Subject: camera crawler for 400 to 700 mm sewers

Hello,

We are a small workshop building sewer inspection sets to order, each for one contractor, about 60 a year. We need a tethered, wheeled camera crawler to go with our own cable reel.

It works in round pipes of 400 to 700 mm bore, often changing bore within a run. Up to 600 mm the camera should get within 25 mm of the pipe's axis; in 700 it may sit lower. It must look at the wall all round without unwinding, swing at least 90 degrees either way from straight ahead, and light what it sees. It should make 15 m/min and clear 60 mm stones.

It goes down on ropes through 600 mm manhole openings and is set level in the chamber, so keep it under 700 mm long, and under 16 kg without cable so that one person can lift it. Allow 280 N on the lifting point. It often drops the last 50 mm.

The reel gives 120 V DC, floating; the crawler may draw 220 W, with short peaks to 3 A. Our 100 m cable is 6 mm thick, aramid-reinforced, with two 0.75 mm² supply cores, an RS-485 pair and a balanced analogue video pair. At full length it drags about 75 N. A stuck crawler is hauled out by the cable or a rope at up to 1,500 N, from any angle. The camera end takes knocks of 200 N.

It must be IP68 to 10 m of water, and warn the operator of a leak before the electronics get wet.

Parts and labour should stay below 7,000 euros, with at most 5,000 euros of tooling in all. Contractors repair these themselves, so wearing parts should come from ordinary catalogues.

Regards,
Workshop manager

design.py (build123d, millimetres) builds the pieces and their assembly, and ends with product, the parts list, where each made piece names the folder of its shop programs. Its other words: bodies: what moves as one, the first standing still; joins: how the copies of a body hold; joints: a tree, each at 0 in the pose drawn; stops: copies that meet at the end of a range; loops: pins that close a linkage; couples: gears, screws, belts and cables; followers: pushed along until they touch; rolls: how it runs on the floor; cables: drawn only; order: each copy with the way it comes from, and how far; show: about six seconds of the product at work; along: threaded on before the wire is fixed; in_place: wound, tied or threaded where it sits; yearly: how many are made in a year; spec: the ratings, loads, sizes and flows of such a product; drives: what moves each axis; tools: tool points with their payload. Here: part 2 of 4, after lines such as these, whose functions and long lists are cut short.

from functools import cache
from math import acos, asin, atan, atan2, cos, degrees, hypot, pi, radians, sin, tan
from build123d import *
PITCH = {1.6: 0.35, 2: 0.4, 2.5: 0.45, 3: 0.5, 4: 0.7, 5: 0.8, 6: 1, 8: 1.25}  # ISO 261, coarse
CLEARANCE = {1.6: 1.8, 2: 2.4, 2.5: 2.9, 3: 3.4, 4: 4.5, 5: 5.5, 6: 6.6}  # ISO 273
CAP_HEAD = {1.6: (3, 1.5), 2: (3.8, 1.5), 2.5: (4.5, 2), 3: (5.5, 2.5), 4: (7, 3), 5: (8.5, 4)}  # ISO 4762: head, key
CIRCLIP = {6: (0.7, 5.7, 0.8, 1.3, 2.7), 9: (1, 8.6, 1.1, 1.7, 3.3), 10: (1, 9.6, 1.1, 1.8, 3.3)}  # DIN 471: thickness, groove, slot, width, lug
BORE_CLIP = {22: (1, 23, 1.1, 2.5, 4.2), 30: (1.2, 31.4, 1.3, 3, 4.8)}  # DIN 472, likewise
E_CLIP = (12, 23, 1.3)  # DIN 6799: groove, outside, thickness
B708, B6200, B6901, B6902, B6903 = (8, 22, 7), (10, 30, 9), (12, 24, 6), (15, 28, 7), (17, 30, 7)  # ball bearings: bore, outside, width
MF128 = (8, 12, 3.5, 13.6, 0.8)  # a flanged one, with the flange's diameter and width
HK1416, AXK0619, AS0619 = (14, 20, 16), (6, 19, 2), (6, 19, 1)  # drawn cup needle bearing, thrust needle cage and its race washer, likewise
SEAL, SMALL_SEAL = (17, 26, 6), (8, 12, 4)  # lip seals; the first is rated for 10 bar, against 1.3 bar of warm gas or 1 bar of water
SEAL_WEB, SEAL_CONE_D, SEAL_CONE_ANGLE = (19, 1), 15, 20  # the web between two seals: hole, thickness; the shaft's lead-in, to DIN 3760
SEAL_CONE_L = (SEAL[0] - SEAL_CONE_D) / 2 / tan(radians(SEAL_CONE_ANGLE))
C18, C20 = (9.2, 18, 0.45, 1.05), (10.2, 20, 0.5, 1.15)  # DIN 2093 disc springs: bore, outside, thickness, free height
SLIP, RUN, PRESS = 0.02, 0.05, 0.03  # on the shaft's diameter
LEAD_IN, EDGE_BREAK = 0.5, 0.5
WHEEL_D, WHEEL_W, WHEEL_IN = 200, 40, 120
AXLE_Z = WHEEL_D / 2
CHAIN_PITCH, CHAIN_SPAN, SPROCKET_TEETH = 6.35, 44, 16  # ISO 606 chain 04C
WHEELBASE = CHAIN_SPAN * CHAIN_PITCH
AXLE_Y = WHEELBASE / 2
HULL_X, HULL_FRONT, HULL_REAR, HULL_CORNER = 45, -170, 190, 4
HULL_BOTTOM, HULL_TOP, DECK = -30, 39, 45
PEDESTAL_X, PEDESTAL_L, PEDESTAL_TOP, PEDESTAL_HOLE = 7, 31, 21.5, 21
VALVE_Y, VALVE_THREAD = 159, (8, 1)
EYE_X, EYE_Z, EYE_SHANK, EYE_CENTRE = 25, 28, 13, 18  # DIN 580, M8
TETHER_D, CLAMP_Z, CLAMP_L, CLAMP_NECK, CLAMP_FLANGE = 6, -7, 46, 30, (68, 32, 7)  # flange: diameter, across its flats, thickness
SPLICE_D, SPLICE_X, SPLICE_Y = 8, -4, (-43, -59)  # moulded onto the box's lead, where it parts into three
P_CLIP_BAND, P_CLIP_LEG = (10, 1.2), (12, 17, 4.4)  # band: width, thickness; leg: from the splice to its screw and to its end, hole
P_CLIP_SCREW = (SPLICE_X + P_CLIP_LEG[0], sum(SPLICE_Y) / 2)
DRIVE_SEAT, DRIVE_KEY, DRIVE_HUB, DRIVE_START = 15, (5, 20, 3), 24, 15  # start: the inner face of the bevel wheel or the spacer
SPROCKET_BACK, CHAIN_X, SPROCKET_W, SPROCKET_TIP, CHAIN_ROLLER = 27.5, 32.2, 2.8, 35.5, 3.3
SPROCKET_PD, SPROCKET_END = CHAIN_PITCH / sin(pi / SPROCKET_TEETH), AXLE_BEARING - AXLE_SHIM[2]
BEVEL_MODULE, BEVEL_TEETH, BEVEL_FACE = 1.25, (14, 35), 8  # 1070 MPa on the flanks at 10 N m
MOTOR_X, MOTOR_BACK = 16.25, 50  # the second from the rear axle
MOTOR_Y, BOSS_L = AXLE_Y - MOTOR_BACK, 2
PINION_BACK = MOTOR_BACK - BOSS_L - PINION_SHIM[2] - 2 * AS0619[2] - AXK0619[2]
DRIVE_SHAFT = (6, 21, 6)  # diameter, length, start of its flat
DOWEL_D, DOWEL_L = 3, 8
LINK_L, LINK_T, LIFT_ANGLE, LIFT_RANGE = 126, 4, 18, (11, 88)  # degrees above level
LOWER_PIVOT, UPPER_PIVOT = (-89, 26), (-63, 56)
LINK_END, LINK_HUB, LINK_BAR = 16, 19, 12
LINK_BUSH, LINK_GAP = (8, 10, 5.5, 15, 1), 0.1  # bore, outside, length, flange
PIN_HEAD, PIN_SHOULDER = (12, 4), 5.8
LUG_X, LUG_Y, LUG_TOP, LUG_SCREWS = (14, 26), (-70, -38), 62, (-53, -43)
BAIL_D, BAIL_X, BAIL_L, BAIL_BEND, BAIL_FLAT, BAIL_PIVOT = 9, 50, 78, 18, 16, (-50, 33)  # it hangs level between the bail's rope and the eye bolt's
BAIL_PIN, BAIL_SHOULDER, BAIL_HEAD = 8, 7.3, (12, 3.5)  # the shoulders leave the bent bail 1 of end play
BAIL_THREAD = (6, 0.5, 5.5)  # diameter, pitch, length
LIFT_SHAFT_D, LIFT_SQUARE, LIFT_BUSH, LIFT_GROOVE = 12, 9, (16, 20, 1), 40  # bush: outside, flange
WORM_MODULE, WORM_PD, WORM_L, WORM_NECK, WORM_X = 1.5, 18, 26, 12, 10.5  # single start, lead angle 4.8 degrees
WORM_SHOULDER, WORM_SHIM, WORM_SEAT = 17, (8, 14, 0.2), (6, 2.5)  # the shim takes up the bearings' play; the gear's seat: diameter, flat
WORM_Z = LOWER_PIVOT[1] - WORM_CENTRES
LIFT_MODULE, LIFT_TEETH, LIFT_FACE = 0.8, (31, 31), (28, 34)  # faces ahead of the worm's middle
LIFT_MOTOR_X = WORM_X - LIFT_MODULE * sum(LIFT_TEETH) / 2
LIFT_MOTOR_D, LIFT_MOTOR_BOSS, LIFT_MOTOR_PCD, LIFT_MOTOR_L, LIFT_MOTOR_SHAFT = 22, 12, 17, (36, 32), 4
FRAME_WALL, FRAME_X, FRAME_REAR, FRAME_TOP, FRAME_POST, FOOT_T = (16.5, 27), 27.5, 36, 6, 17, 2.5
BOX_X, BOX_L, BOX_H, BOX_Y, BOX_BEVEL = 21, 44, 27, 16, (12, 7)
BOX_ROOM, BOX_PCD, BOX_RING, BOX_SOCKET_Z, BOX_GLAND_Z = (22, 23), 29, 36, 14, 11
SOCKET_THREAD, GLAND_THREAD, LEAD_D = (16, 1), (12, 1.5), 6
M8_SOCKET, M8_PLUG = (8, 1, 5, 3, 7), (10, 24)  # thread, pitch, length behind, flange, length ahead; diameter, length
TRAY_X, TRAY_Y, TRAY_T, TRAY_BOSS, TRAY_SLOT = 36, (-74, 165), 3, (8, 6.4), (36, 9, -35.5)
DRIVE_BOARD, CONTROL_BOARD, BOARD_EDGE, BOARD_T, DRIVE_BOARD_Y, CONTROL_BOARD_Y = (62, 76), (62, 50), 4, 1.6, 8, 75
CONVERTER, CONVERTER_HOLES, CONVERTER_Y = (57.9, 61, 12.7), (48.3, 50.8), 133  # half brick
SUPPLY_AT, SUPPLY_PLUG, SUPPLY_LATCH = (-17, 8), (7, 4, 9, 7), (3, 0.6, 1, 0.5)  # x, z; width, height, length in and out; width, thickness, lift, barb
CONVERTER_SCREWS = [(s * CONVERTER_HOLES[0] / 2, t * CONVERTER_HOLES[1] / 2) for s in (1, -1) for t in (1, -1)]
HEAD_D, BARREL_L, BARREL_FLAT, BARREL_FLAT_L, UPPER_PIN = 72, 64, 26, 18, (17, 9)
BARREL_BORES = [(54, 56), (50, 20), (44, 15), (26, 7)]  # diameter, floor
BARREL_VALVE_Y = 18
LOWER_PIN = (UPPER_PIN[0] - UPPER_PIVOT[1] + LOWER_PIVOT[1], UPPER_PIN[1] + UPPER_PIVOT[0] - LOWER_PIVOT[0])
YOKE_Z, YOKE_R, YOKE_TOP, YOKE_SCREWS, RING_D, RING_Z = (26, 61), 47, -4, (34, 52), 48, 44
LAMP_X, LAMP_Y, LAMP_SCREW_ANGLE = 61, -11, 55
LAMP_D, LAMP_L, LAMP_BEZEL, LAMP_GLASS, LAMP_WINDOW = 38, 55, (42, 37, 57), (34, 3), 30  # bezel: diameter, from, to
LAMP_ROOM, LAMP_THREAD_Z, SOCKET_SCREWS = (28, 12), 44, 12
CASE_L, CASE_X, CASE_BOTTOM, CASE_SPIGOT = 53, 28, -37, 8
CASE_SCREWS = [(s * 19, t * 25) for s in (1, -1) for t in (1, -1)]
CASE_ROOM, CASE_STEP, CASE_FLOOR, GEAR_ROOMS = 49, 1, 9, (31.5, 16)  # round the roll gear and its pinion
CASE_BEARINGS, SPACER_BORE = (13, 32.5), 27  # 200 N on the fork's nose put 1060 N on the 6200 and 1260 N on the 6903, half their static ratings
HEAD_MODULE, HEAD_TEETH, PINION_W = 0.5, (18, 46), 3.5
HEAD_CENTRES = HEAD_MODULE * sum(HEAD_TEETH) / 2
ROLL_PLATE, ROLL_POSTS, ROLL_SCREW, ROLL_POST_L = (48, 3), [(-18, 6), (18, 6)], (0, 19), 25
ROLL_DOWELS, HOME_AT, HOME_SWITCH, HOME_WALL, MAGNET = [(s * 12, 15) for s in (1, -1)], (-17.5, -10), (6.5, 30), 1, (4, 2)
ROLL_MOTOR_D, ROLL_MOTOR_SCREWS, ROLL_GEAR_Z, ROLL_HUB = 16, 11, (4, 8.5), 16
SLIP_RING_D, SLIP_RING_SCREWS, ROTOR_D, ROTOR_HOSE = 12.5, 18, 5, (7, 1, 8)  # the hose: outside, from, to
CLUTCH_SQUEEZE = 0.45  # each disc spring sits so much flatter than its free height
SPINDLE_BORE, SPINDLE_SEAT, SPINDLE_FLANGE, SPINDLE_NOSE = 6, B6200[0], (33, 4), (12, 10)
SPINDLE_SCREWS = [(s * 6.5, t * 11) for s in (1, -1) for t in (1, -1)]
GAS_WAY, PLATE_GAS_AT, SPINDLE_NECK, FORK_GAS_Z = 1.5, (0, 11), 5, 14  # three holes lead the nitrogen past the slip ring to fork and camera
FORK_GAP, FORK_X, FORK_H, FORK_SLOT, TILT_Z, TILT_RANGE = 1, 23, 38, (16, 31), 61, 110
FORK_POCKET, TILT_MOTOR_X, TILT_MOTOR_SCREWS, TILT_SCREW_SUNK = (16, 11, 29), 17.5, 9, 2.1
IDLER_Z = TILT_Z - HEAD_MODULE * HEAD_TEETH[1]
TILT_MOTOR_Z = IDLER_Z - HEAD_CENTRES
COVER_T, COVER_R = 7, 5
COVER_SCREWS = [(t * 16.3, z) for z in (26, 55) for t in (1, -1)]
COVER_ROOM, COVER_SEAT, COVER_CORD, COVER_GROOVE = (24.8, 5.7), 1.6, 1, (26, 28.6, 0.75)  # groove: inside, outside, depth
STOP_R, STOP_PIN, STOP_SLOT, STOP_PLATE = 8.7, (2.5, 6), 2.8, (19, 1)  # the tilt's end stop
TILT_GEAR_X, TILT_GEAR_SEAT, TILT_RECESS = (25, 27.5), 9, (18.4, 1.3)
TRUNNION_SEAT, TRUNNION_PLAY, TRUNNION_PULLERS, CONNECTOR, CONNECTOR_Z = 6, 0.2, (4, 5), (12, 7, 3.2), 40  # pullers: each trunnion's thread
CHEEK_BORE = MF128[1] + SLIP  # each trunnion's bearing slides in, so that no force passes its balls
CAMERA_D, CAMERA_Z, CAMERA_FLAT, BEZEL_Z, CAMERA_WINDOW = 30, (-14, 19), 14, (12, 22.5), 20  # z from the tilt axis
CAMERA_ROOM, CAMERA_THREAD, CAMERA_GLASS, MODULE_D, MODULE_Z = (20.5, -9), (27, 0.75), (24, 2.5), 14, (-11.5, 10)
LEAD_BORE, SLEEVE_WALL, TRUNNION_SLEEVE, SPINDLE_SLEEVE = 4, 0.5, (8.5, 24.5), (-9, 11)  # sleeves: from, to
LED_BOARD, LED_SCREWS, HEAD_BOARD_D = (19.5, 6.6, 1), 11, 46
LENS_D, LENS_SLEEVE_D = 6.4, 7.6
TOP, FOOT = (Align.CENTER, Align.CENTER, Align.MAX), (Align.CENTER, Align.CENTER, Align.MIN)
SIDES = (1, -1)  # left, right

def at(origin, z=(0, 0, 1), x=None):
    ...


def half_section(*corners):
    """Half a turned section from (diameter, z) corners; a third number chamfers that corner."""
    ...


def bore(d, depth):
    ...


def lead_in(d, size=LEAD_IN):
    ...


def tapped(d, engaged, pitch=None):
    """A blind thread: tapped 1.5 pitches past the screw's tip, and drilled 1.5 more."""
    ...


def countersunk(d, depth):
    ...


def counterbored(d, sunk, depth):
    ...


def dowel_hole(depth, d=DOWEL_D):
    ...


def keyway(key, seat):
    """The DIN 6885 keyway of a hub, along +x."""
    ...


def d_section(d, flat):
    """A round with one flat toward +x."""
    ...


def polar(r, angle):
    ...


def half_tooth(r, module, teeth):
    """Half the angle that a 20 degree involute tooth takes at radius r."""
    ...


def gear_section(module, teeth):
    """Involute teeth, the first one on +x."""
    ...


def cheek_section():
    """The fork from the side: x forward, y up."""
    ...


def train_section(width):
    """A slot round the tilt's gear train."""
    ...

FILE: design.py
def make_lift_gear():
    with BuildPart() as gear:
        extrude(Pos(0, 0, LIFT_FACE[0]) * gear_section(LIFT_MODULE, LIFT_TEETH[1]), LIFT_FACE[1] - LIFT_FACE[0], dir=(0, 0, 1))
        extrude(d_section(*WORM_SEAT), LIFT_FACE[1], dir=(0, 0, 1), mode=Mode.SUBTRACT)
    return gear.part


LIFT_PINION_BORE = (LIFT_MOTOR_SHAFT + PRESS, LIFT_MOTOR_SHAFT / 2 - 0.5 + SLIP)


def link_plate(first_end):
    """A flat bar with a round end at each pin."""
    with BuildSketch(mode=Mode.PRIVATE) as link:
        Rectangle(LINK_L, LINK_BAR, align=(Align.MIN, Align.CENTER))
        Circle(first_end / 2)
        with Locations((LINK_L, 0)):
            Circle(LINK_END / 2)
        fillet([v for v in link.vertices() if abs(abs(v.Y) - LINK_BAR / 2) < 0.01], 15)
    return link.face()


def make_upper_link():
    with BuildPart() as link:
        extrude(link_plate(LINK_END), LINK_T, dir=(0, 0, 1))
        with Locations((0, 0), (LINK_L, 0)):
            Hole(LINK_BUSH[1] / 2)
    return link.part


def make_lower_link():
    with BuildPart() as link:
        extrude(link_plate(LINK_HUB), LINK_T, dir=(0, 0, 1))
        with Locations((LINK_L, 0)):
            Hole(LINK_BUSH[1] / 2)
        Box(LIFT_SQUARE, LIFT_SQUARE, LINK_T, align=FOOT, mode=Mode.SUBTRACT)
    return link.part


def shoulder_pin(shoulder, high, thread, pitch, length, head):
    """z = 0 is the shoulder that seats; the thread points to -z."""
    top, relief = high + head[1], thread - 1.4 * pitch
    with BuildPart() as pin:
        revolve(half_section((0, -length), (thread, -length, 0.7 * pitch), (thread, -pitch - 0.75), (relief, -pitch - 0.75), (relief, 0), (shoulder - RUN, 0),
                             (shoulder - RUN, high), (head[0], high), (head[0], top, 1), (0, top)), Axis.Z)
        with BuildSketch(Plane.XY.offset(top)):
            RegularPolygon(2, 6, major_radius=False)
        extrude(amount=-3, mode=Mode.SUBTRACT)
        with Locations((0, 0, top)):
            bore(4, 4)
    return pin.part


def make_link_pin():
    return shoulder_pin(LINK_BUSH[0], PIN_SHOULDER, 6, PITCH[6], 9, PIN_HEAD)


def make_bail_pin():
    return shoulder_pin(BAIL_PIN, BAIL_SHOULDER, *BAIL_THREAD, BAIL_HEAD)


def make_link_lug():
    """The origin lies on the deck, under the pin."""
    width, high = LUG_X[1] - LUG_X[0], LUG_TOP - DECK
    with BuildPart() as lug:
        with Locations((0, LUG_Y[0] - UPPER_PIVOT[0], 0)):
            Box(width, LUG_Y[1] - LUG_Y[0], high, align=(Align.CENTER, Align.MIN, Align.MIN))
        fillet(lug.edges().filter_by(Axis.X).group_by(Axis.Z)[-1].sort_by(Axis.Y)[0], 6)
        with Locations(at((width / 2, 0, UPPER_PIVOT[1] - DECK), (1, 0, 0))):
            bore(6, width)
        with Locations([(0, y - UPPER_PIVOT[0], high) for y in LUG_SCREWS]):
            counterbored(4, high - 10, high)
    return lug.part


def make_bail():
    """Swings about x; its ends are hammered flat."""
    thick, wide, start = 0.4 * BAIL_D, 1.96 * BAIL_D, BAIL_FLAT / 2 + 1.2 * BAIL_D
    with BuildPart() as bail:
        with BuildLine() as path:
            FilletPolyline((BAIL_X, start), (BAIL_X, BAIL_L), (-BAIL_X, BAIL_L), (-BAIL_X, start), radius=BAIL_BEND)
        with BuildSketch(Plane((BAIL_X, start, 0), z_dir=(0, 1, 0))):
            Circle(BAIL_D / 2)
        sweep(path=path.line)
        for s in SIDES:
            with BuildSketch(Plane((s * BAIL_X, BAIL_FLAT / 2, 0), (0, 0, 1), (0, 1, 0))):
                Rectangle(wide, thick)
            extrude(amount=-BAIL_FLAT)
            with BuildSketch(Plane((s * BAIL_X, BAIL_FLAT / 2, 0), (0, 0, 1), (0, 1, 0))):
                Rectangle(wide, thick)
            with BuildSketch(Plane((s * BAIL_X, start, 0), (0, 0, 1), (0, 1, 0))):
                Circle(BAIL_D / 2)
            loft(ruled=True)
        Cylinder((BAIL_PIN + 0.2) / 2, 3 * BAIL_X, rotation=(0, 90, 0), mode=Mode.SUBTRACT)
    return bail.part


# ================================================================ head carrier and lamps
def make_head_carrier():
    """A cradle under the barrel, with a ring for each lamp."""
    with BuildPart() as yoke:
        with BuildSketch(Plane.XY.offset(YOKE_Z[0])) as cradle:
            with Locations((0, YOKE_TOP)):
                Rectangle(2 * HULL_X, YOKE_R + YOKE_TOP, align=(Align.CENTER, Align.MAX))
            fillet(cradle.vertices().group_by(Axis.Y)[0], 25)
            Circle(HEAD_D / 2, mode=Mode.SUBTRACT)
        extrude(amount=YOKE_Z[1] - YOKE_Z[0])
        with BuildSketch(Plane.XY.offset(RING_Z)) as rings:
            add(cradle.sketch_local)
            with Locations([(s * LAMP_X, LAMP_Y) for s in SIDES]):
                Circle(RING_D / 2)
            fillet([v for v in rings.vertices() if abs(hypot(abs(v.X) - LAMP_X, v.Y - LAMP_Y) - RING_D / 2) < 0.01 and v.Y < LAMP_Y - 1], 5.5)
            fillet([v for v in rings.vertices() if abs(hypot(abs(v.X) - LAMP_X, v.Y - LAMP_Y) - RING_D / 2) < 0.01 and abs(v.Y - YOKE_TOP) < 0.01], 2.6)
        extrude(amount=YOKE_Z[1] - RING_Z)
        with Locations([(s * LAMP_X, LAMP_Y, YOKE_Z[1]) for s in SIDES]):
            bore(LAMP_D, YOKE_Z[1] - RING_Z)
            lead_in(LAMP_D)
        with Locations([at((s * HULL_X, *LOWER_PIN), (s, 0, 0)) for s in SIDES]):
            bore(6, HULL_X - 20)
        with Locations([at((0, -YOKE_R, z), (0, -1, 0)) for z in YOKE_SCREWS]):
            counterbored(5, 5.5, YOKE_R)
        with Locations(LAMP_SCREWS):
            bore(5, RING_D / 2)
    return yoke.part


LAMP_SCREWS = [at((s * (LAMP_X + RING_D / 2 * cos(a)), LAMP_Y + RING_D / 2 * sin(a), (RING_Z + YOKE_Z[1]) / 2), (s * cos(a), sin(a), 0))
               for s in SIDES for a in [radians(LAMP_SCREW_ANGLE)]]
LAMP_SEAT = LAMP_L - LAMP_GLASS[1] - 1.1  # the step that the window's O-ring lies on


def make_lamp_body():
    d, relief = LAMP_D - RUN, LAMP_D - 1.4
    with BuildPart() as lamp:
        revolve(half_section((0, 0), (d, 0, 0.8), (d, LAMP_THREAD_Z - 2), (relief, LAMP_THREAD_Z - 2), (relief, LAMP_THREAD_Z), (LAMP_D, LAMP_THREAD_Z),
                             (LAMP_D, LAMP_L, 0.7), (LAMP_GLASS[0] + 0.2, LAMP_L), (LAMP_GLASS[0] + 0.2, LAMP_SEAT), (LAMP_ROOM[0], LAMP_SEAT), LAMP_ROOM, (0, LAMP_ROOM[1])), Axis.Z)
        with Locations(at((0, 0, 0), (0, 0, -1))):
            tapped(M8_SOCKET[0], M8_SOCKET[2], M8_SOCKET[1])
            bore(M8_SOCKET[0] - M8_SOCKET[1], LAMP_ROOM[1])
        with Locations([(s * SOCKET_SCREWS / 2, 0, LAMP_ROOM[1]) for s in SIDES]):
            tapped(2, 4)
    return lamp.part


def make_lamp_bezel():
    outside, start, end = LAMP_BEZEL
    with BuildPart() as bezel:
        revolve(half_section((LAMP_D + 0.2, start), (outside, start, 0.8), (outside, end, 1.2), (LAMP_WINDOW, end, 1), (LAMP_WINDOW, LAMP_L), (LAMP_D + 0.2, LAMP_L),
                             (LAMP_D + 0.2, LAMP_L - 3), (LAMP_D, LAMP_L - 3), (LAMP_D, LAMP_THREAD_Z), (LAMP_D + 0.2, LAMP_THREAD_Z)), Axis.Z)
    return bezel.part


# ================================================================ head: roll
def make_head_barrel():
    (mouth, mouth_z), (room, room_z), (step, step_z), (well, well_z) = BARREL_BORES
    with BuildPart() as barrel:
        revolve(half_section((0, 0), (HEAD_D, 0, 1.5), (HEAD_D, BARREL_L), (mouth, BARREL_L, 0.8), (mouth, mouth_z - 0.2), (room, mouth_z - 0.2), (room, room_z),
                             (step, room_z), (step, step_z), (well, step_z), (well, well_z), (0, well_z)), Axis.Z)
        for s in SIDES:
            with Locations((s * (BARREL_FLAT + 10), 0, 0)):
                Box(20, HEAD_D, BARREL_FLAT_L, align=FOOT, mode=Mode.SUBTRACT)
            with Locations(at((s * BARREL_FLAT, *UPPER_PIN), (s, 0, 0))):
                tapped(6, 9)
        with Locations(at((0, 0, 0), (0, 0, -1))):
            bore(M8_SOCKET[0], well_z)
        with Locations(at((0, BARREL_VALVE_Y, 0), (0, 0, -1))):  # the head is a sealed room of its own, with its own gas valve
            tapped(VALVE_THREAD[0], 6, VALVE_THREAD[1])
            bore(VALVE_THREAD[0] - VALVE_THREAD[1], step_z)
        with Locations([(x, y, BARREL_L) for x, y in CASE_SCREWS]):
            tapped(3, 6)
        with Locations([at((0, -HEAD_D / 2, z), (0, -1, 0)) for z in YOKE_SCREWS]):
            tapped(5, 6.5)
    return barrel.part


def make_roll_case():
    """z = 0 is the face that lies on the barrel. Its two seals sit back to back against a web, onto which gas and water press them."""
    spigot, seat, clip, rear, front = BARREL_BORES[0][0], B6903[1], BORE_CLIP[B6200[1]], CASE_BEARINGS[0], CASE_BEARINGS[1] + B6903[2]
    with BuildPart() as case:
        with BuildSketch() as outline:
            Circle(HEAD_D / 2)
            Rectangle(2 * CASE_X, HEAD_D + 2, mode=Mode.INTERSECT)
            Rectangle(2 * CASE_X, -CASE_BOTTOM, align=(Align.CENTER, Align.MAX))
            fillet(outline.vertices().group_by(Axis.Y)[0], 2)
        extrude(amount=CASE_L)
        chamfer(case.edges().group_by(Axis.Z)[-1], 0.8)
        revolve(half_section((0, -CASE_SPIGOT), (spigot - RUN, -CASE_SPIGOT, LEAD_IN), (spigot - RUN, -5), (spigot - 2.3, -5), (spigot - 2.3, -3), (spigot - RUN, -3),
                             (spigot - RUN, 0), (0, 0)), Axis.Z)
        revolve(half_section((0, -CASE_SPIGOT), (CASE_ROOM, -CASE_SPIGOT), (CASE_ROOM, CASE_STEP), (seat, CASE_STEP), (seat, rear - clip[2]), (clip[1], rear - clip[2]),
                             (clip[1], rear), (seat, rear), (seat, front), (SEAL[1], front, LEAD_IN), (SEAL[1], CASE_WEB[0]), (SEAL_WEB[0], CASE_WEB[0]),
                             (SEAL_WEB[0], CASE_WEB[1]), (SEAL[1], CASE_WEB[1]), (SEAL[1], CASE_L), (0, CASE_L)), Axis.Z, mode=Mode.SUBTRACT)
        with BuildSketch(Plane.XY.offset(CASE_STEP)):  # room for the gears
            Circle(GEAR_ROOMS[0] / 2)
            with Locations((0, -HEAD_CENTRES)):
                Circle(GEAR_ROOMS[1] / 2)
        extrude(amount=CASE_FLOOR - CASE_STEP, mode=Mode.SUBTRACT)
        with Locations(at((0, 0, CASE_FLOOR), (0, 0, -1))):
            lead_in(seat)
        with Locations((0, 0, CASE_L)):
            lead_in(SEAL[1])
        with Locations([(x, y, CASE_L) for x, y in CASE_SCREWS]):
            counterbored(3, CASE_L - 34, CASE_L)
        with Locations([at((x, y, CASE_STEP), (0, 0, -1)) for x, y in (*ROLL_POSTS, ROLL_SCREW)]):
            tapped(3, 5)
        with Locations([at((x, y, CASE_STEP), (0, 0, -1)) for x, y in ROLL_DOWELS]):
            dowel_hole(DOWEL_L - ROLL_PLATE[1])
        with Locations(at((*HOME_AT, CASE_STEP), (0, 0, -1))):  # the home switch feels the fork's magnet through the wall
            bore(HOME_SWITCH[0] + RUN, CASE_L - HOME_WALL - CASE_STEP)
    return case.part


FORK_Z = CASE_L + FORK_GAP  # the fork's rear face, from the case's joint face
CASE_WEB = (CASE_L - SEAL[2] - SEAL_WEB[1], CASE_L - SEAL[2])
SPINDLE_STEP = CASE_BEARINGS[0] + B6200[2]
SPINDLE_GAS_Z, SPINDLE_CONE = SPINDLE_STEP + SPINDLE_NECK / 2, SPINDLE_STEP + SPINDLE_NECK
SPINDLE_TRACK = (SPINDLE_CONE + SEAL_CONE_L, FORK_Z)
ROLL_CLIP = ROLL_GEAR_Z[0] + CLUTCH_SQUEEZE - C20[3] - C20[2] - CIRCLIP[SPINDLE_SEAT][0]  # its rear face, behind two nested springs


def make_spindle():
    """Hollow, for the slip ring's leads and the nitrogen. The rear bearing locates it at its neck, from which a cone leads the seals' lips and the front bearing onto the ground track."""
    clip, seat, (flange, thick), nose = CIRCLIP[SPINDLE_SEAT], SPINDLE_SEAT - SLIP, SPINDLE_FLANGE, SPINDLE_NOSE[0]
    (hose, _, hose_end), rear, tip = ROTOR_HOSE, ROLL_CLIP - 1.3, FORK_Z + SPINDLE_NOSE[1] - 0.3
    with BuildPart() as spindle:
        revolve(half_section((SPINDLE_BORE, hose_end), (hose, hose_end), (hose, rear), (seat, rear, 0.3), (seat, ROLL_CLIP), (clip[1], ROLL_CLIP), (clip[1], ROLL_CLIP + clip[2]),
                             (seat, ROLL_CLIP + clip[2]), (seat, CASE_BEARINGS[0]), (B6200[0], CASE_BEARINGS[0]), (B6200[0], SPINDLE_STEP), (SEAL_CONE_D, SPINDLE_STEP),
                             (SEAL_CONE_D, SPINDLE_CONE), (SEAL[0], SPINDLE_TRACK[0]), (SEAL[0], FORK_Z), (flange - 0.2, FORK_Z), (flange - 0.2, FORK_Z + thick, 0.3),
                             (nose - RUN, FORK_Z + thick), (nose - RUN, tip - 3.5), (nose - 2.3, tip - 3.5), (nose - 2.3, tip - 1.5), (nose - RUN, tip - 1.5),
                             (nose - RUN, tip, 0.3), (SPINDLE_BORE, tip)), Axis.Z)
        with Locations([at((x, y, FORK_Z), (0, 0, -1)) for x, y in SPINDLE_SCREWS]):
            countersunk(3, thick)
        with Locations(at((SEAL_CONE_D / 2, 0, SPINDLE_GAS_Z), (1, 0, 0))):
            bore(GAS_WAY, SEAL_CONE_D / 2)
    return spindle.part


def make_bearing_spacer():
    """Stands between the outer rings of the spindle's bearings."""
    start, end, outside = CASE_BEARINGS[0] + B6200[2], CASE_BEARINGS[1], B6903[1] - 0.1
    with BuildPart() as spacer:
        revolve(half_section((SPACER_BORE, start), (outside, start), (outside, end, 0.3), (SPACER_BORE, end)), Axis.Z)
    return spacer.part


def make_roll_gear():
    """A friction clutch: two disc springs press its hub on the rear bearing's inner ring, and that on the spindle's shoulder, with 500 N; it slips at about 1.1 N m."""
    with BuildPart() as gear:
        extrude(Pos(0, 0, ROLL_GEAR_Z[0]) * gear_section(HEAD_MODULE, HEAD_TEETH[1]), ROLL_GEAR_Z[1] - ROLL_GEAR_Z[0], dir=(0, 0, 1))
        revolve(half_section((0, ROLL_GEAR_Z[1]), (ROLL_HUB, ROLL_GEAR_Z[1]), (ROLL_HUB, CASE_BEARINGS[0]), (0, CASE_BEARINGS[0])), Axis.Z)
        with Locations((0, 0, CASE_BEARINGS[0])):
            bore(SPINDLE_SEAT, CASE_BEARINGS[0])
    return gear.part


def make_head_pinion():
    """Driven by the flat on the shaft of the roll motor or the tilt motor, and kept by retaining compound."""
    with BuildPart() as gear:
        extrude(gear_section(HEAD_MODULE, HEAD_TEETH[0]), PINION_W, dir=(0, 0, 1))
        extrude(d_section(3 + PRESS, 1 + SLIP), PINION_W, dir=(0, 0, 1), mode=Mode.SUBTRACT)
    return gear.part


def make_roll_plate():
    """Sits on two dowels, and locates the roll motor and the slip ring by their bosses."""
    with BuildPart() as plate:
        with BuildSketch():
            Circle(ROLL_PLATE[0] / 2)
            Circle(SLIP_RING_D / 2, mode=Mode.SUBTRACT)
            with Locations(ROLL_DOWELS):
                Circle((DOWEL_D + RUN) / 2, mode=Mode.SUBTRACT)
            with Locations(HOME_AT):
                Circle(LEAD_BORE / 2, mode=Mode.SUBTRACT)
            with Locations(PLATE_GAS_AT):
                Circle(GAS_WAY / 2, mode=Mode.SUBTRACT)
            with Locations((0, -HEAD_CENTRES)):
                Circle(6 / 2, mode=Mode.SUBTRACT)
                with GridLocations(ROLL_MOTOR_SCREWS, 0, 2, 1):
                    Circle(CLEARANCE[2] / 2, mode=Mode.SUBTRACT)
            with Locations(*ROLL_POSTS, ROLL_SCREW):
                Circle(CLEARANCE[3] / 2, mode=Mode.SUBTRACT)
            with GridLocations(SLIP_RING_SCREWS, 0, 2, 1):
                Circle(2 / 2, mode=Mode.SUBTRACT)
        extrude(amount=ROLL_PLATE[1])
    return plate.part


def make_head_board():
    """A disc with a notch for the roll motor."""
    with BuildPart() as board:
        with BuildSketch():
            Circle(HEAD_BOARD_D / 2)
            with Locations((0, -HEAD_CENTRES - 5)):
                SlotCenterToCenter(10, ROLL_MOTOR_D + 2, rotation=90, mode=Mode.SUBTRACT)
            with Locations(ROLL_POSTS):
                Circle(3.2 / 2, mode=Mode.SUBTRACT)
        extrude(amount=BOARD_T)
    return board.part


# ================================================================ head: tilt
STOP_ANGLE = TILT_RANGE - degrees((STOP_SLOT - STOP_PIN[0]) / 2 / STOP_R)
STOP_PIN_X = TILT_GEAR_X[0] - 0.1 - STOP_PIN[1]  # its inner end


def make_fork():
    """z = 0 is the rear face."""
    high, rear, front = FORK_POCKET
    with BuildPart() as fork:
        extrude(Plane((0, 0, 0), (0, 0, 1), (-1, 0, 0)) * cheek_section(), FORK_X, both=True)
        with Locations((0, 0, FORK_SLOT[1])):
            Box(2 * FORK_SLOT[0], FORK_H + 2, TILT_Z, align=FOOT, mode=Mode.SUBTRACT)
        fillet([e for e in fork.edges().filter_by(Axis.Y) if abs(e.center().Z - FORK_SLOT[1]) < 0.01], 4.2)
        with BuildSketch(Plane.YZ.offset(TILT_MOTOR_X)):  # the tilt motor and the leads
            with Locations((0, (rear + front) / 2)):
                RectangleRounded(high, front - rear, 4.2)
        extrude(amount=-2 * FORK_X, mode=Mode.SUBTRACT)
        with Locations(at((0, 0, 0), (0, 0, -1))):
            bore(*SPINDLE_FLANGE)
            bore(*SPINDLE_NOSE)
            bore(8, rear + 1)
        with Locations(at((0, 0, SPINDLE_FLANGE[1]), (0, 0, -1))):
            lead_in(SPINDLE_NOSE[0])
            with Locations(SPINDLE_SCREWS):
                tapped(3, 6)
        with Locations(at((FORK_X, 0, TILT_Z), (1, 0, 0))):
            bore(CHEEK_BORE, 2 * FORK_X)
        with Locations(at((FORK_X, 0, IDLER_Z), (1, 0, 0))):
            dowel_hole(3.6)
        with Locations(at((FORK_X, 0, TILT_MOTOR_Z), (1, 0, 0), (0, 1, 0))):
            bore(4.1, FORK_X - TILT_MOTOR_X)
            with GridLocations(TILT_MOTOR_SCREWS, 0, 2, 1):
                counterbored(1.6, TILT_SCREW_SUNK, FORK_X - TILT_MOTOR_X)
        with Locations(at((FORK_X, 0, FORK_GAS_Z), (1, 0, 0))):  # lets the nitrogen under the left cover
            bore(GAS_WAY, FORK_X - TILT_MOTOR_X)
        with Locations(at((FORK_X, 0, TILT_Z + STOP_R), (1, 0, 0))):
            dowel_hole(FORK_X - STOP_PIN_X, STOP_PIN[0])
        with Locations(at((*HOME_AT, 0), (0, 0, -1))):  # the magnet lies under a skin of epoxy
            bore(MAGNET[0] + RUN, MAGNET[1] + 0.3)
        for s in SIDES:
            with Locations([at((s * FORK_X, y, z), (s, 0, 0)) for y, z in COVER_SCREWS]):
                tapped(2, 6 - COVER_SEAT)
            with Locations(at((s * FORK_X, 0, TILT_Z), (s, 0, 0))):
                lead_in(CHEEK_BORE, 0.3)
    return fork.part


def make_cheek_cover():
    """x runs forward, z outward from the fork."""
    with BuildPart() as cover:
        extrude(cheek_section(), COVER_T, dir=(0, 0, 1))
        fillet(cover.edges().group_by(Axis.Z)[-1].sort_by(Axis.X)[1:], COVER_R)
        extrude(train_section(COVER_ROOM[0]), COVER_ROOM[1], dir=(0, 0, 1), mode=Mode.SUBTRACT)  # room for the gears or the leads
        with BuildSketch():  # O-ring groove, inside the screws
            add(train_section(COVER_GROOVE[1]))
            add(train_section(COVER_GROOVE[0]), mode=Mode.SUBTRACT)
        extrude(amount=COVER_GROOVE[2], mode=Mode.SUBTRACT)
        with Locations([(z, y, COVER_T) for y, z in COVER_SCREWS]):
            counterbored(2, COVER_T - COVER_SEAT, COVER_T)
    return cover.part


def make_tilt_gear():
    """A friction clutch: a disc spring in its recess presses it on the trunnion's plate with 210 N, and it slips at about 0.45 N m."""
    wide = TILT_GEAR_X[1] - TILT_GEAR_X[0]
    with BuildPart() as gear:
        extrude(gear_section(HEAD_MODULE, HEAD_TEETH[1]), wide, dir=(0, 0, 1))
        with Locations((0, 0, wide)):
            bore(TILT_GEAR_SEAT, wide)
            bore(*TILT_RECESS)
    return gear.part


def make_idler():
    """Its bosses keep it level with the tilt gear, between fork and cover."""
    with BuildPart() as gear:
        extrude(gear_section(HEAD_MODULE, HEAD_TEETH[1]), TILT_GEAR_X[1] - TILT_GEAR_X[0], dir=(0, 0, 1))
        with Locations((0, 0, FORK_X + 0.1 - TILT_GEAR_X[0])):
            Cylinder(7 / 2, COVER_ROOM[1] - 0.3, align=FOOT)
        Hole((DOWEL_D + RUN) / 2)
    return gear.part


TRUNNION_COLLAR, LEAD_TRUNNION_END = FORK_X + MF128[4], 25
TILT_SPRING_X = TILT_GEAR_X[1] - TILT_RECESS[1]
TILT_CLIP = TILT_SPRING_X + C18[3] - CLUTCH_SQUEEZE  # its inner face


def trunnion_steps(collar, end):
    return [(TRUNNION_SEAT + PRESS, CAMERA_ROOM[0] / 2 + 0.25, 0.3), (TRUNNION_SEAT + PRESS, CAMERA_FLAT), (MF128[0], CAMERA_FLAT, 0.3), (MF128[0], collar), (9.2, collar), (9.2, end)]


def make_drive_trunnion():
    """The ends of the slot in its plate meet the stop pin; a jig holds the slot in line with the lens while it is pressed in. z runs outward from the roll axis."""
    plate, face, seat, clip = STOP_PLATE[0], TILT_GEAR_X[0], TILT_GEAR_SEAT - SLIP, CIRCLIP[TILT_GEAR_SEAT]
    steps, flank = trunnion_steps(TRUNNION_COLLAR, face - STOP_PLATE[1]), TILT_CLIP + clip[0]
    end = flank + 0.7
    with BuildPart() as trunnion:
        revolve(half_section((0, steps[0][1]), *steps, (plate, face - STOP_PLATE[1]), (plate, face), (seat, face), (seat, flank - clip[2]), (clip[1], flank - clip[2]),
                             (clip[1], flank), (seat, flank), (seat, end), (0, end)), Axis.Z)
        with BuildSketch(Plane.XY.offset(face)):
            SlotArc(Edge.make_circle(STOP_R, start_angle=-STOP_ANGLE, end_angle=STOP_ANGLE), STOP_SLOT)
        extrude(amount=-STOP_PLATE[1], mode=Mode.SUBTRACT)
        with Locations((0, 0, end)):
            tapped(TRUNNION_PULLERS[0], 6)
    return trunnion.part

def make_lead_trunnion():
    """Hollow, for the camera's lead; its collar holds the bearing's flange off the fork, so that pressing it home loads no balls."""
    steps, thread = trunnion_steps(TRUNNION_COLLAR + TRUNNION_PLAY, LEAD_TRUNNION_END), TRUNNION_PULLERS[1]
    with BuildPart() as trunnion:
        revolve(half_section((LEAD_BORE, steps[0][1], 0.4), *steps, (LEAD_BORE, LEAD_TRUNNION_END)), Axis.Z)
        with Locations((0, 0, LEAD_TRUNNION_END)):
            tapped(thread, 4)
            lead_in(thread)
    return trunnion.part


CAMERA_SEAT = CAMERA_Z[1] + 1.5 - CAMERA_GLASS[1] - 0.9  # the step that the window's O-ring lies on


def make_camera_housing():
    """z = 0 lies on the tilt axis."""
    (rear, front), (thread, pitch), shoulder = CAMERA_Z, CAMERA_THREAD, BEZEL_Z[0]
    with BuildPart() as housing:
        revolve(half_section((0, rear), (CAMERA_D, rear, 2), (CAMERA_D, shoulder), (thread - 1.1, shoulder), (thread - 1.1, shoulder + 1.5), (thread, shoulder + 1.5),
                             (thread, front, 0.5), (CAMERA_GLASS[0] + 0.1, front), (CAMERA_GLASS[0] + 0.1, CAMERA_SEAT), (CAMERA_ROOM[0], CAMERA_SEAT), CAMERA_ROOM,
                             (MODULE_D + 0.1, CAMERA_ROOM[1]), (MODULE_D + 0.1, MODULE_Z[0]), (0, MODULE_Z[0])), Axis.Z)
        for s in SIDES:
            with Locations(at((s * CAMERA_D / 2, 0, 0), (s, 0, 0))):
                bore(12, CAMERA_D / 2 - CAMERA_FLAT)
                bore(TRUNNION_SEAT, CAMERA_D / 2)
    return housing.part


def make_camera_bezel():
    (start, end), thread, lip = BEZEL_Z, CAMERA_THREAD[0], CAMERA_Z[1] + 1.5
    with BuildPart() as bezel:
        revolve(half_section((thread, start), (CAMERA_D, start), (CAMERA_D, end, 1), (CAMERA_WINDOW, end, 1), (CAMERA_WINDOW, lip), (thread + 0.2, lip),
                             (thread + 0.2, lip - 2.5), (thread, lip - 2.5)), Axis.Z)
    return bezel.part


def make_led_board():
    with BuildPart() as board:
        with BuildSketch():
            Circle(LED_BOARD[0] / 2)
            Circle(LED_BOARD[1] / 2, mode=Mode.SUBTRACT)
            with GridLocations(LED_SCREWS, 0, 2, 1):
                Circle(CLEARANCE[1.6] / 2, mode=Mode.SUBTRACT)
        extrude(amount=LED_BOARD[2])
    return board.part


# ================================================================ bought parts, to their catalogue sizes
def make_screw(d, length, kind="cap"):
    """z = 0 is the face that bears on the work, or the top of a countersunk head."""
    head, key = CAP_HEAD.get(d, (1.75 * d, 4))
    high = {"cap": d, "button": 0.55 * d, "pan": 0.8 * d, "countersunk": 0}[kind]
    heads = {"cap": [(d, 0), (head, 0), (head, d, 0.1 * d)], "countersunk": [(d, -0.62 * d), (2.24 * d, 0)], "pan": [(d, 0), (5.6, 0), (5.6, high, 0.8)],
             "button": [(d, 0), (1.75 * d, 0), (1.75 * d, 0.1 * d), (1.55 * d, 0.32 * d), (1.2 * d, 0.48 * d), (0.85 * d, high)]}
    with BuildPart() as screw:
        revolve(half_section((0, -length), (d, -length, 0.1 * d), *heads[kind], (0, high)), Axis.Z)
        with BuildSketch(Plane.XY.offset(high)):
            if kind == "pan":
                Rectangle(d, 0.7)
                Rectangle(0.7, d)
            else:
                RegularPolygon((key if kind == "cap" else 0.64 * d) / 2, 6, major_radius=False)
        extrude(amount=-0.4 * d, mode=Mode.SUBTRACT)
    return screw.part


def make_set_screw(d, length):
    with BuildPart() as screw:
        revolve(half_section((0, -length), (d, -length, 0.12 * d), (d, 0), (0, 0)), Axis.Z)
        with BuildSketch():
            RegularPolygon(d / 4, 6, major_radius=False)
        extrude(amount=-0.4 * length, mode=Mode.SUBTRACT)
    return screw.part


def make_ring(inside, outside, high):
    """A washer, a pin, a window, or the outline of a needle bearing."""
    with BuildPart() as ring:
        revolve(half_section((inside, 0), (outside, 0), (outside, high), (inside, high)), Axis.Z)
    return ring.part


def make_sleeve(outside, span):
    """A length of tubing that lines a hollow shaft."""
    return make_ring(outside - 2 * SLEEVE_WALL, outside, span[1] - span[0])


def make_inner_ring(size):
    d, outside, wide = size[0], size[0] + 0.32 * (size[1] - size[0]), size[2]
    with BuildPart() as ring:
        revolve(half_section((d, 0, 0.2), (outside, 0), (outside, wide), (d, wide, 0.2)), Axis.Z)
    return ring.part


def make_outer_ring(size):
    """With the balls and their shields, which lie below the rings' faces."""
    d, outside, wide, *flange = size
    inside, land = d + 0.36 * (outside - d), d + 0.74 * (outside - d)
    top = [(outside, wide - flange[1]), (flange[0], wide - flange[1]), (flange[0], wide)] if flange else [(outside, wide, 0.3)]
    with BuildPart() as ring:
        revolve(half_section((inside, 0.3), (land, 0.3), (land, 0), (outside, 0, 0.2), *top, (land, wide), (land, wide - 0.3), (inside, wide - 0.3)), Axis.Z)
    return ring.part


def make_o_ring(inside, cord):
    with BuildPart() as ring:
        Torus((inside + cord) / 2, cord / 2)
    return ring.part


def make_laid_ring(outline, cord):
    """An O-ring, laid in a groove that isn't round."""
    path = outline.outer_wire()
    with BuildPart() as ring:
        with BuildSketch(Plane(path @ 0, z_dir=path % 0)):
            Circle(cord / 2)
        sweep(path=path)
    return ring.part


def make_lip_seal(size):
    """Its closed face is on top; the short, sprung lip is backed by the steel case, and holds the pressure from below."""
    d, outside, wide = size
    room = outside - d
    with BuildPart() as seal:
        revolve(half_section((outside, 0, 0.2), (outside, wide, 0.2), (d + 0.1 * room, wide), (d + 0.1 * room, 0.75 * wide), (d - 0.1, 0.55 * wide), (d + 0.2 * room, 0.35 * wide),
                             (d + 0.45 * room, 0.35 * wide), (d + 0.45 * room, 0.7 * wide), (d + 0.72 * room, 0.7 * wide), (d + 0.72 * room, 0)), Axis.Z)
    return seal.part


def make_double_seal(size):
    """Two lips, one toward each side, with grease between them; they are drawn free."""
    d, outside, wide = size
    room = outside - d
    half = [(d + 0.3 * room, 0.45), (d - 0.5, 0.15), (d + 0.2 * room, 0.05), (d + 0.55 * room, 0.35), (d + 0.72 * room, 0.35), (d + 0.72 * room, 0), (outside, 0)]
    with BuildPart() as seal:
        revolve(half_section(*[(across, z * wide) for across, z in half], *[(across, (1 - z) * wide) for across, z in half[::-1]]), Axis.Z)
    return seal.part


def make_disc_spring(size):
    """Squeezed as it is fitted; its outer edge stands on z = 0."""
    (inside, outside, thick, _), high = size, size[3] - CLUTCH_SQUEEZE
    with BuildPart() as spring:
        revolve(half_section((outside, 0), (outside, thick), (inside, high), (inside, high - thick)), Axis.Z)
    return spring.part


def make_e_clip():
    """Open toward -x."""
    groove, outside, thick = E_CLIP
    with BuildPart() as clip:
        with BuildSketch():
            Circle(outside / 2)
            Circle(groove / 2, mode=Mode.SUBTRACT)
            Rectangle(outside, 0.85 * groove, align=(Align.MAX, Align.CENTER), mode=Mode.SUBTRACT)
        extrude(amount=thick)
    return clip.part


def make_block(size):
    """A gap pad, or the outline of a mated pair of wire connectors."""
    with BuildPart() as block:
        Box(*size, align=FOOT)
    return block.part


def make_circlip(size, way):
    """way is 1 on a shaft and -1 in a bore."""
    thick, groove, _, wide, lug = size
    r, gap = groove / 2, 0.22 * groove
    with BuildPart() as clip:
        with BuildSketch():
            Circle(r + lug if way > 0 else r)
            Circle(r if way > 0 else r - lug, mode=Mode.SUBTRACT)
            Rectangle(gap + 2 * lug, groove, align=(Align.CENTER, Align.MAX), mode=Mode.INTERSECT)
            add(Face(Wire.make_circle(max(r, r + way * wide)), [Wire.make_circle(min(r, r + way * wide))]))
            Rectangle(gap, groove, align=(Align.CENTER, Align.MAX), mode=Mode.SUBTRACT)
        extrude(amount=thick)
    return clip.part


def make_key(size):
    with BuildPart() as key:
        with BuildSketch():
            SlotOverall(size[1], size[0])
        extrude(amount=size[0])
    return key.part


def make_link_bush():
    inside, outside, length, flange, thick = LINK_BUSH
    with BuildPart() as bush:
        revolve(half_section((inside, 0), (flange, 0), (flange, thick), (outside, thick), (outside, length, 0.3), (inside, length)), Axis.Z)
    return bush.part


def make_post(length, stud):
    """A hexagon stand-off with an M3 stud below and an M3 hole above."""
    with BuildPart() as post:
        with BuildSketch():
            RegularPolygon(5.5 / 2, 6, major_radius=False)
        extrude(amount=length)
        Cylinder(3 / 2, stud, align=TOP)
        with Locations((0, 0, length)):
            bore(3, 9)
    return post.part


def bevel_teeth(teeth):
    """Straight stub teeth that point at the origin, the first on +x; also the root cone's (diameter, z) at toe and heel."""
    cone = atan(teeth / (sum(BEVEL_TEETH) - teeth))
    far, virtual = BEVEL_MODULE * hypot(*BEVEL_TEETH) / 2, teeth / cos(cone)
    pitch, toe = BEVEL_MODULE * virtual / 2, 1 - BEVEL_FACE / far
    spot = lambda u, v: Vector(far * sin(cone) + u * cos(cone), v, far * cos(cone) - u * sin(cone))
    flank = [polar(r, half_tooth(r, BEVEL_MODULE, virtual)) for r in (pitch + h * BEVEL_MODULE for h in (-1.4, -0.45, 0, 0.4, 0.8))]
    heel = [spot(p.X - pitch, -p.Y) for p in flank] + [spot(p.X - pitch, p.Y) for p in flank[::-1]]
    tooth, root = Solid.make_loft([Wire.make_polygon([p * k for p in heel]) for k in (toe + 0.005, 0.995)], ruled=True), spot(-1.1 * BEVEL_MODULE, 0)
    return [Rot(0, 0, 360 * k / teeth) * tooth for k in range(teeth)], (2 * root.X * toe, root.Z * toe), (2 * root.X, root.Z)


def make_bevel_wheel():
    """The origin is the apex of the pitch cone."""
    (teeth, toe, heel), front, back = bevel_teeth(BEVEL_TEETH[1]), DRIVE_START - MOTOR_X, SPROCKET_BACK - MOTOR_X
    with BuildPart() as wheel:
        revolve(half_section((DRIVE_SEAT, front), (DRIVE_HUB, front), (DRIVE_HUB, toe[1] + 1), toe, heel, (heel[0] - 1.6, back), (DRIVE_SEAT, back)), Axis.Z)
        add(teeth)
        extrude(keyway(DRIVE_KEY, DRIVE_SEAT), back, mode=Mode.SUBTRACT)
    return wheel.part


def make_bevel_pinion():
    """Its ground hub runs in the needle bearing and bears on the thrust bearing, so that the gearhead's shaft, which slides in it, carries torque alone."""
    (teeth, toe, heel), shaft, hub = bevel_teeth(BEVEL_TEETH[0]), DRIVE_SHAFT[0], HK1416[0]
    with BuildPart() as pinion:
        revolve(half_section((0, toe[1] + 0.5), (toe[0] - 2, toe[1] + 0.5), toe, heel, (hub, heel[1] + 0.5), (hub, PINION_BACK, LEAD_IN), (0, PINION_BACK)), Axis.Z)
        add(teeth)
        extrude(d_section(shaft + PRESS, shaft / 2 - 0.5 + SLIP), PINION_BACK, dir=(0, 0, 1), mode=Mode.SUBTRACT)
    return pinion.part


def make_chain():
    """Roller chain 04C round two equal sprockets, the first at the origin and the second along +x."""
    r, wrap, pins = SPROCKET_PD / 2, SPROCKET_TEETH // 2, []
    for start, way in ((0, 1), (WHEELBASE, -1)):
        pins += [Vector(start + way * k * CHAIN_PITCH, way * r) for k in range(CHAIN_SPAN)]
        pins += [Vector(WHEELBASE - start, 0) + polar(way * r, pi / 2 - pi * k / wrap) for k in range(wrap)]
    links = []
    for inside, outside, pin in ((3.1, 4.8, CHAIN_ROLLER), (4.8, 6.4, 0)):
        with BuildPart() as link:
            with BuildSketch(Plane.XY.offset(inside / 2), Plane.XY.offset(-outside / 2)):
                SlotCenterToCenter(CHAIN_PITCH, 6)
            extrude(amount=(outside - inside) / 2)
            with GridLocations(CHAIN_PITCH, 0, 2, 1):
                Cylinder((pin or 2.3) / 2, inside if pin else 7.9)
                if pin:
                    Hole(2.3 / 2)
        links.append(link.part.solid())
    return Part([links[k % 2].moved(Location((p + q) / 2, (0, 0, degrees(atan2(q.Y - p.Y, q.X - p.X))))) for k, (p, q) in enumerate(zip(pins, pins[1:] + pins[:1]))])


def make_gearmotor(d, can, lengths, boss, shaft, holes, thread):
    """A round gearhead and its motor behind z = 0, with two terminals."""
    gear, end = -lengths[0], -sum(lengths)
    with BuildPart() as motor:
        revolve(half_section((shaft + 0.1, BOSS_L), (boss - RUN, BOSS_L, 0.3), (boss - RUN, 0), (d, 0, 0.4), (d, gear, 0.4), (can - 1, gear), (can - 1, gear - 0.5), (can, gear - 0.5),
                             (can, end, 0.8), (0, end), (0, -4), (shaft + 0.1, -4)), Axis.Z)
        with Locations(holes):
            bore(thread, 5)
        with Locations([(s * can / 4, 0, end) for s in SIDES]):
            Box(2, 0.5, 3, align=TOP)
    return motor.part


def make_motor_shaft(d, length, flat_from):
    with BuildPart() as shaft:
        revolve(half_section((0, -4), (d, -4), (d, length, 0.3), (0, length)), Axis.Z)
        with Locations((d / 2 - 0.5, 0, flat_from)):
            Box(1, d, length, align=(Align.MIN, Align.CENTER, Align.MIN), mode=Mode.SUBTRACT)
    return shaft.part


TILT_MOTOR_L = 29


def make_tilt_motor():
    """N20 gearmotor with encoder, 12 along y and 10 along x."""
    with BuildPart() as motor:
        Box(10, 12, 9, align=TOP)
        with BuildSketch(Plane.XY.offset(-9)):
            Circle(6)
            Rectangle(10, 13, mode=Mode.INTERSECT)
        extrude(amount=-15)
        Cylinder(3.8, TILT_MOTOR_L, align=TOP)
        with Locations((0, 0, -25)):
            Box(10, 12, 1, align=TOP)
        Cylinder(2, 0.8, align=FOOT)
        with Locations((0, 0, 0.8)):
            bore(3.1, 4.8)
        with GridLocations(0, TILT_MOTOR_SCREWS, 1, 2):
            bore(1.6, 2)
    return motor.part


SLIP_RING_L = 20


def make_slip_ring():
    """z = 0 is the face of its flange."""
    with BuildPart() as stator:
        revolve(half_section((0, -SLIP_RING_L), (SLIP_RING_D - SLIP, -SLIP_RING_L), (SLIP_RING_D - SLIP, BOSS_L, 0.3), (0, BOSS_L)), Axis.Z)
        with BuildSketch():
            SlotCenterToCenter(SLIP_RING_SCREWS, 5.5)
            with GridLocations(SLIP_RING_SCREWS, 0, 2, 1):
                Circle(CLEARANCE[2] / 2, mode=Mode.SUBTRACT)
        extrude(amount=-1.5)
        with Locations((0, 0, BOSS_L)):
            bore(ROTOR_D + 0.1, BOSS_L + 4)
    return stator.part


def make_potentiometer():
    """A hollow-shaft housing round x, with a foot for one screw."""
    foot = FRAME_POST - LOWER_PIVOT[1]
    with BuildPart() as pot:
        Cylinder(11, 6, rotation=(0, 90, 0))
        with Locations((0, -FRAME_WALL[1], foot)):
            Box(6, FRAME_WALL[1] - 2, 2.5, align=(Align.CENTER, Align.MIN, Align.MIN))
        Cylinder(8.05, 6, rotation=(0, 90, 0), mode=Mode.SUBTRACT)
        with Locations((0, -sum(FRAME_WALL) / 2, foot + 2.5)):
            bore(3.2, 2.5)
    return pot.part


def make_gland():
    with BuildPart() as gland:
        Cylinder(GLAND_THREAD[0] / 2, 6, align=TOP)
        with BuildSketch():
            RegularPolygon(14 / 2, 6, major_radius=False)
        extrude(amount=GLAND_L / 2)
        revolve(half_section((0, 0), (13, 0), (13, GLAND_L, 1), (0, GLAND_L)), Axis.Z)
        Hole(LEAD_D / 2)
    return gland.part


GLAND_L, M8_PLUG_END = 10, M8_SOCKET[3] + M8_PLUG[1]


def make_m8_socket():
    """z = 0 is the face that seals on the housing."""
    d, _, behind, flange, ahead = M8_SOCKET
    with BuildPart() as socket:
        revolve(half_section((0, -behind), (d, -behind, 0.5), (d, flange + ahead, 0.5), (0, flange + ahead)), Axis.Z)
        with BuildSketch():
            RegularPolygon(11 / 2, 6, major_radius=False)
        extrude(amount=flange)
    return socket.part


def make_m8_plug():
    """Moulded onto its lead, with a coupling nut."""
    (d, _, _, flange, ahead), outside = M8_SOCKET, M8_PLUG[0]
    with BuildPart() as plug:
        revolve(half_section((d, flange), (outside, flange, 0.4), (outside, flange + 9), (9, flange + 9), (9, M8_PLUG_END - 7), (6, M8_PLUG_END), (0, M8_PLUG_END),
                             (0, flange + ahead + 1), (d, flange + ahead + 1)), Axis.Z)
    return plug.part


def make_converter():
    """Its base plate lies on z = 0; its front has the input socket and the output lead."""
    (wide, high, inside, _), (latch, thick, lift, _) = SUPPLY_PLUG, SUPPLY_LATCH
    with BuildPart() as converter:
        with BuildSketch():
            RectangleRounded(*CONVERTER[:2], 2)
        extrude(amount=CONVERTER[2])
        with Locations([at((x, y, 0), (0, 0, -1)) for x, y in CONVERTER_SCREWS]):
            bore(3, 8)
        with Locations(SUPPLY_SOCKET):
            Box(wide + 0.1, high + 0.1, inside, align=TOP, mode=Mode.SUBTRACT)
            Box(latch + 0.2, high / 2 + lift + thick + 0.1, inside, align=(Align.CENTER, Align.MIN, Align.MAX), mode=Mode.SUBTRACT)
            with Locations((0, 0, 0.05 - BARB_Z)):  # the window that the latch's barb catches in
                Box(latch + 0.2, CONVERTER[2], 3, align=(Align.CENTER, Align.MIN, Align.MAX), mode=Mode.SUBTRACT)
    return converter.part


SUPPLY_SOCKET, BARB_Z = at((SUPPLY_AT[0], -CONVERTER[1] / 2, SUPPLY_AT[1]), (0, -1, 0), (1, 0, 0)), 1.5


def make_supply_plug():
    """z = 0 is the converter's front. Its latch is its key too."""
    (wide, high, inside, outside), (latch, thick, lift, barb) = SUPPLY_PLUG, SUPPLY_LATCH
    under, over = high / 2 + lift, high / 2 + lift + thick
    with BuildPart() as plug:
        with Locations((0, 0, -inside)):
            Box(wide, high, inside + outside, align=FOOT)
        with BuildSketch(Plane.YZ):
            Polygon((0, -inside), (over, -inside), (over, -BARB_Z - 2), (over + barb, -BARB_Z), (over, -BARB_Z), (over, 3), (under, 3), (under, 1 - inside), (0, 1 - inside), align=None)
        extrude(amount=latch / 2, both=True)
    return plug.part


def make_p_clip():
    """Drawn closed, on z = 0; the splice runs along y above x = 0."""
    (wide, thick), (screw, end, hole) = P_CLIP_BAND, P_CLIP_LEG
    loop, bend, leg = (SPLICE_D + thick) / 2, 1 + thick / 2, 1.5 * thick + 0.2  # to the middle of the band
    fall = degrees(asin((loop + thick / 2 - leg - bend) / (loop + bend)))
    heel = (loop + bend) * cos(radians(fall))
    with BuildPart() as clip:
        with BuildLine(Plane.XZ) as path:
            Line((end, thick / 2), (0, thick / 2))
            CenterArc((0, loop + thick / 2), loop, -90, -270 - fall)
            CenterArc((heel, leg + bend), bend, 180 - fall, 90 + fall)
            Line((heel, leg), (end, leg))
        with BuildSketch(Plane((end, 0, thick / 2), (0, 1, 0), (-1, 0, 0))):
            Rectangle(wide, thick)
        sweep(path=path.line)
        with Locations((screw, 0)):
            Hole(hole / 2)
        fillet(clip.edges().filter_by(Axis.Z).group_by(Axis.X)[-1], 0.4 * wide)
    return clip.part


def make_gas_valve():
    with BuildPart() as valve:
        revolve(half_section((0, -6), (VALVE_THREAD[0], -6, 0.5), (VALVE_THREAD[0], 0), (12, 0), (12, 2.5, 0.5), (8, 2.5), (8, 4, 0.5), (0, 4)), Axis.Z)
        with BuildSketch(Plane.XY.offset(4)):
            RegularPolygon(2, 6, major_radius=False)
        extrude(amount=-2.5, mode=Mode.SUBTRACT)
    return valve.part


def make_eye_bolt():
    """DIN 580, M8."""
    with BuildPart() as eye:
        revolve(half_section((0, -EYE_SHANK), (8, -EYE_SHANK, 0.7), (8, 0), (20, 0), (18, 6), (0, 6)), Axis.Z)
        with Locations((0, 0, EYE_CENTRE)):
            Torus(14, 4, rotation=(0, 90, 0))
    return eye.part


PLUG_Z, PLUG_END = 14, 84


def make_tether_socket():
    with BuildPart() as socket:
        revolve(half_section((0, -9), (12, -9), (12, -6), (SOCKET_THREAD[0], -6, 0.5), (SOCKET_THREAD[0], 0), (24, 0), (24, PLUG_Z, 0.8), (20, PLUG_Z), (20, PLUG_Z + 10, 0.5),
                             (15, PLUG_Z + 10), (15, PLUG_Z), (0, PLUG_Z)), Axis.Z)
        with Locations((0, 0, PLUG_Z)):
            with PolarLocations(4.5, 6):
                Cylinder(0.8, 8, align=FOOT)
            with Locations((0, 7.5)):
                Box(2, 2, 10, align=FOOT)  # indexing tab
    return socket.part


def make_tether_plug():
    rings = [c for z in (PLUG_Z + 24, PLUG_Z + 42) for c in ((26, z), (23, z), (23, z + 3), (26, z + 3))]
    with BuildPart() as plug:
        revolve(half_section((20, PLUG_Z), (26, PLUG_Z, 0.8), *rings, (26, PLUG_END - 12), (17, PLUG_END - 3), (11, PLUG_END - 3), (10, PLUG_END), (TETHER_D, PLUG_END),
                             (TETHER_D, PLUG_END - 10), (0, PLUG_END - 10), (0, PLUG_Z + 11), (20, PLUG_Z + 11)), Axis.Z)
    return plug.part


SOCKET_H = 8


def make_lamp_socket():
    with BuildPart() as socket:
        Cylinder(17.5 / 2, SOCKET_H, align=FOOT)
        with Locations((0, 0, SOCKET_H)):
            with GridLocations(SOCKET_SCREWS, 0, 2, 1):
                counterbored(2, SOCKET_H - 2, SOCKET_H)
            with GridLocations(0, 4, 1, 2):
                bore(1, 6.5)
    return socket.part


def make_bulb():
    with BuildPart() as bulb:
        revolve(half_section((0, 0), (8, 0), (9, 9), (17, 16), (22, 23), (24, 27), (25, 27), (25, 29), (0, 29.5)), Axis.Z)
        with GridLocations(0, 4, 1, 2):
            Cylinder(1 / 2, 6, align=TOP)
    return bulb.part


def make_camera_module():
    with BuildPart() as module:
        revolve(half_section((0, MODULE_Z[0]), (MODULE_D, MODULE_Z[0], 0.3), (MODULE_D, MODULE_Z[1]), (LENS_D, MODULE_Z[1]), (LENS_D, MODULE_Z[1] + 6.5), (5, MODULE_Z[1] + 6.5), (0, MODULE_Z[1] + 5.5)), Axis.Z)
        with Locations([(s * LED_SCREWS / 2, 0, MODULE_Z[1]) for s in SIDES]):
            bore(1.6, 5)
    return module.part


# ================================================================ places
LEFT, RIGHT, AHEAD, BACK, UP, DOWN = (1, 0, 0), (-1, 0, 0), (0, -1, 0), (0, 1, 0), (0, 0, 1), (0, 0, -1)
FLIP = Rot(180, 0, 0)
CHASSIS = Pos(0, 0, AXLE_Z)
AXLES = [CHASSIS * at((0, y, 0), (s, 0, 0), UP) for s in SIDES for y in (AXLE_Y, -AXLE_Y)]  # left rear, left front, right rear, right front
WHEELS = [axle * Pos(0, 0, WHEEL_IN) for axle in AXLES]
MOTORS = [CHASSIS * at((s * MOTOR_X, MOTOR_Y, 0), BACK, UP) for s in SIDES]
PINION_TURN = radians(90 - (3 + (BEVEL_TEETH[1] / 4 - 0.5) % 1) * 360 / BEVEL_TEETH[0])  # a tooth stands in a gap of the bevel wheel
PINION_X = [(s * sin(PINION_TURN), 0, cos(PINION_TURN)) for s in SIDES]
PINIONS = [CHASSIS * at((s * MOTOR_X, AXLE_Y, 0), AHEAD, x) for s, x in zip(SIDES, PINION_X)]
FRAME = CHASSIS * Pos(0, LOWER_PIVOT[0], 0)
WORM = FRAME * at((WORM_X, 0, WORM_Z), AHEAD, UP)
LIFT_MOTOR = FRAME * at((LIFT_MOTOR_X, -FRAME_WALL[0], WORM_Z), AHEAD, UP)
LIFT_PINION = FRAME * at((LIFT_MOTOR_X, 0, WORM_Z), AHEAD, UP) * Rot(0, 0, 180 / LIFT_TEETH[0])
LIFT_SHAFT = CHASSIS * at((0, *LOWER_PIVOT), LEFT, DOWN)
ALONG_LINK = (0, -cos(radians(LIFT_ANGLE)), sin(radians(LIFT_ANGLE)))
LOWER = [CHASSIS * at((0, *LOWER_PIVOT), (s, 0, 0), ALONG_LINK) for s in SIDES]
UPPER = [CHASSIS * at((0, *UPPER_PIVOT), (s, 0, 0), ALONG_LINK) for s in SIDES]
PINS = [link * Pos(x, 0, BARREL_FLAT) for link in UPPER for x in (0, LINK_L)] + [link * Pos(LINK_L, 0, HULL_X) for link in LOWER]
BAIL_OFF = (BAIL_PIVOT[0] - UPPER_PIVOT[0]) * ALONG_LINK[2] - (BAIL_PIVOT[1] - UPPER_PIVOT[1]) * ALONG_LINK[1]
BAIL_ANGLE = LIFT_ANGLE + degrees(asin(((LINK_BAR + BAIL_D) / 2 - BAIL_OFF) / BAIL_L))  # it lies on the upper links
BOX, P_CLIP = CHASSIS * Pos(0, BOX_Y, DECK), CHASSIS * Pos(SPLICE_X, P_CLIP_SCREW[1], DECK)
P_CLIP_TOP = CHASSIS * Pos(*P_CLIP_SCREW, DECK + 2 * P_CLIP_BAND[1] + 0.2)
SOCKET = BOX * at((0, BOX_L / 2, BOX_SOCKET_Z), BACK, LEFT)
EYE, CLAMP = CHASSIS * at((EYE_X, HULL_REAR, EYE_Z), BACK, LEFT), CHASSIS * at((0, HULL_REAR, CLAMP_Z), BACK, LEFT)
TRAY = CHASSIS * Pos(0, 0, PEDESTAL_TOP)
BRICK = TRAY * Pos(0, CONVERTER_Y, TRAY_T)
RAILS = [CHASSIS * at((0, 0, 0), (s, 0, 0), BACK) for s in SIDES]
BOARD_Z = PEDESTAL_TOP + TRAY_BOSS[1]
HEAD = CHASSIS * at((0, UPPER_PIVOT[0] + LINK_L * ALONG_LINK[1] + UPPER_PIN[1], UPPER_PIVOT[1] + LINK_L * ALONG_LINK[2] - UPPER_PIN[0]), AHEAD, LEFT)
LAMPS = [HEAD * Pos(s * LAMP_X, LAMP_Y, RING_Z) for s in SIDES]
CASE = HEAD * Pos(0, 0, BARREL_L)
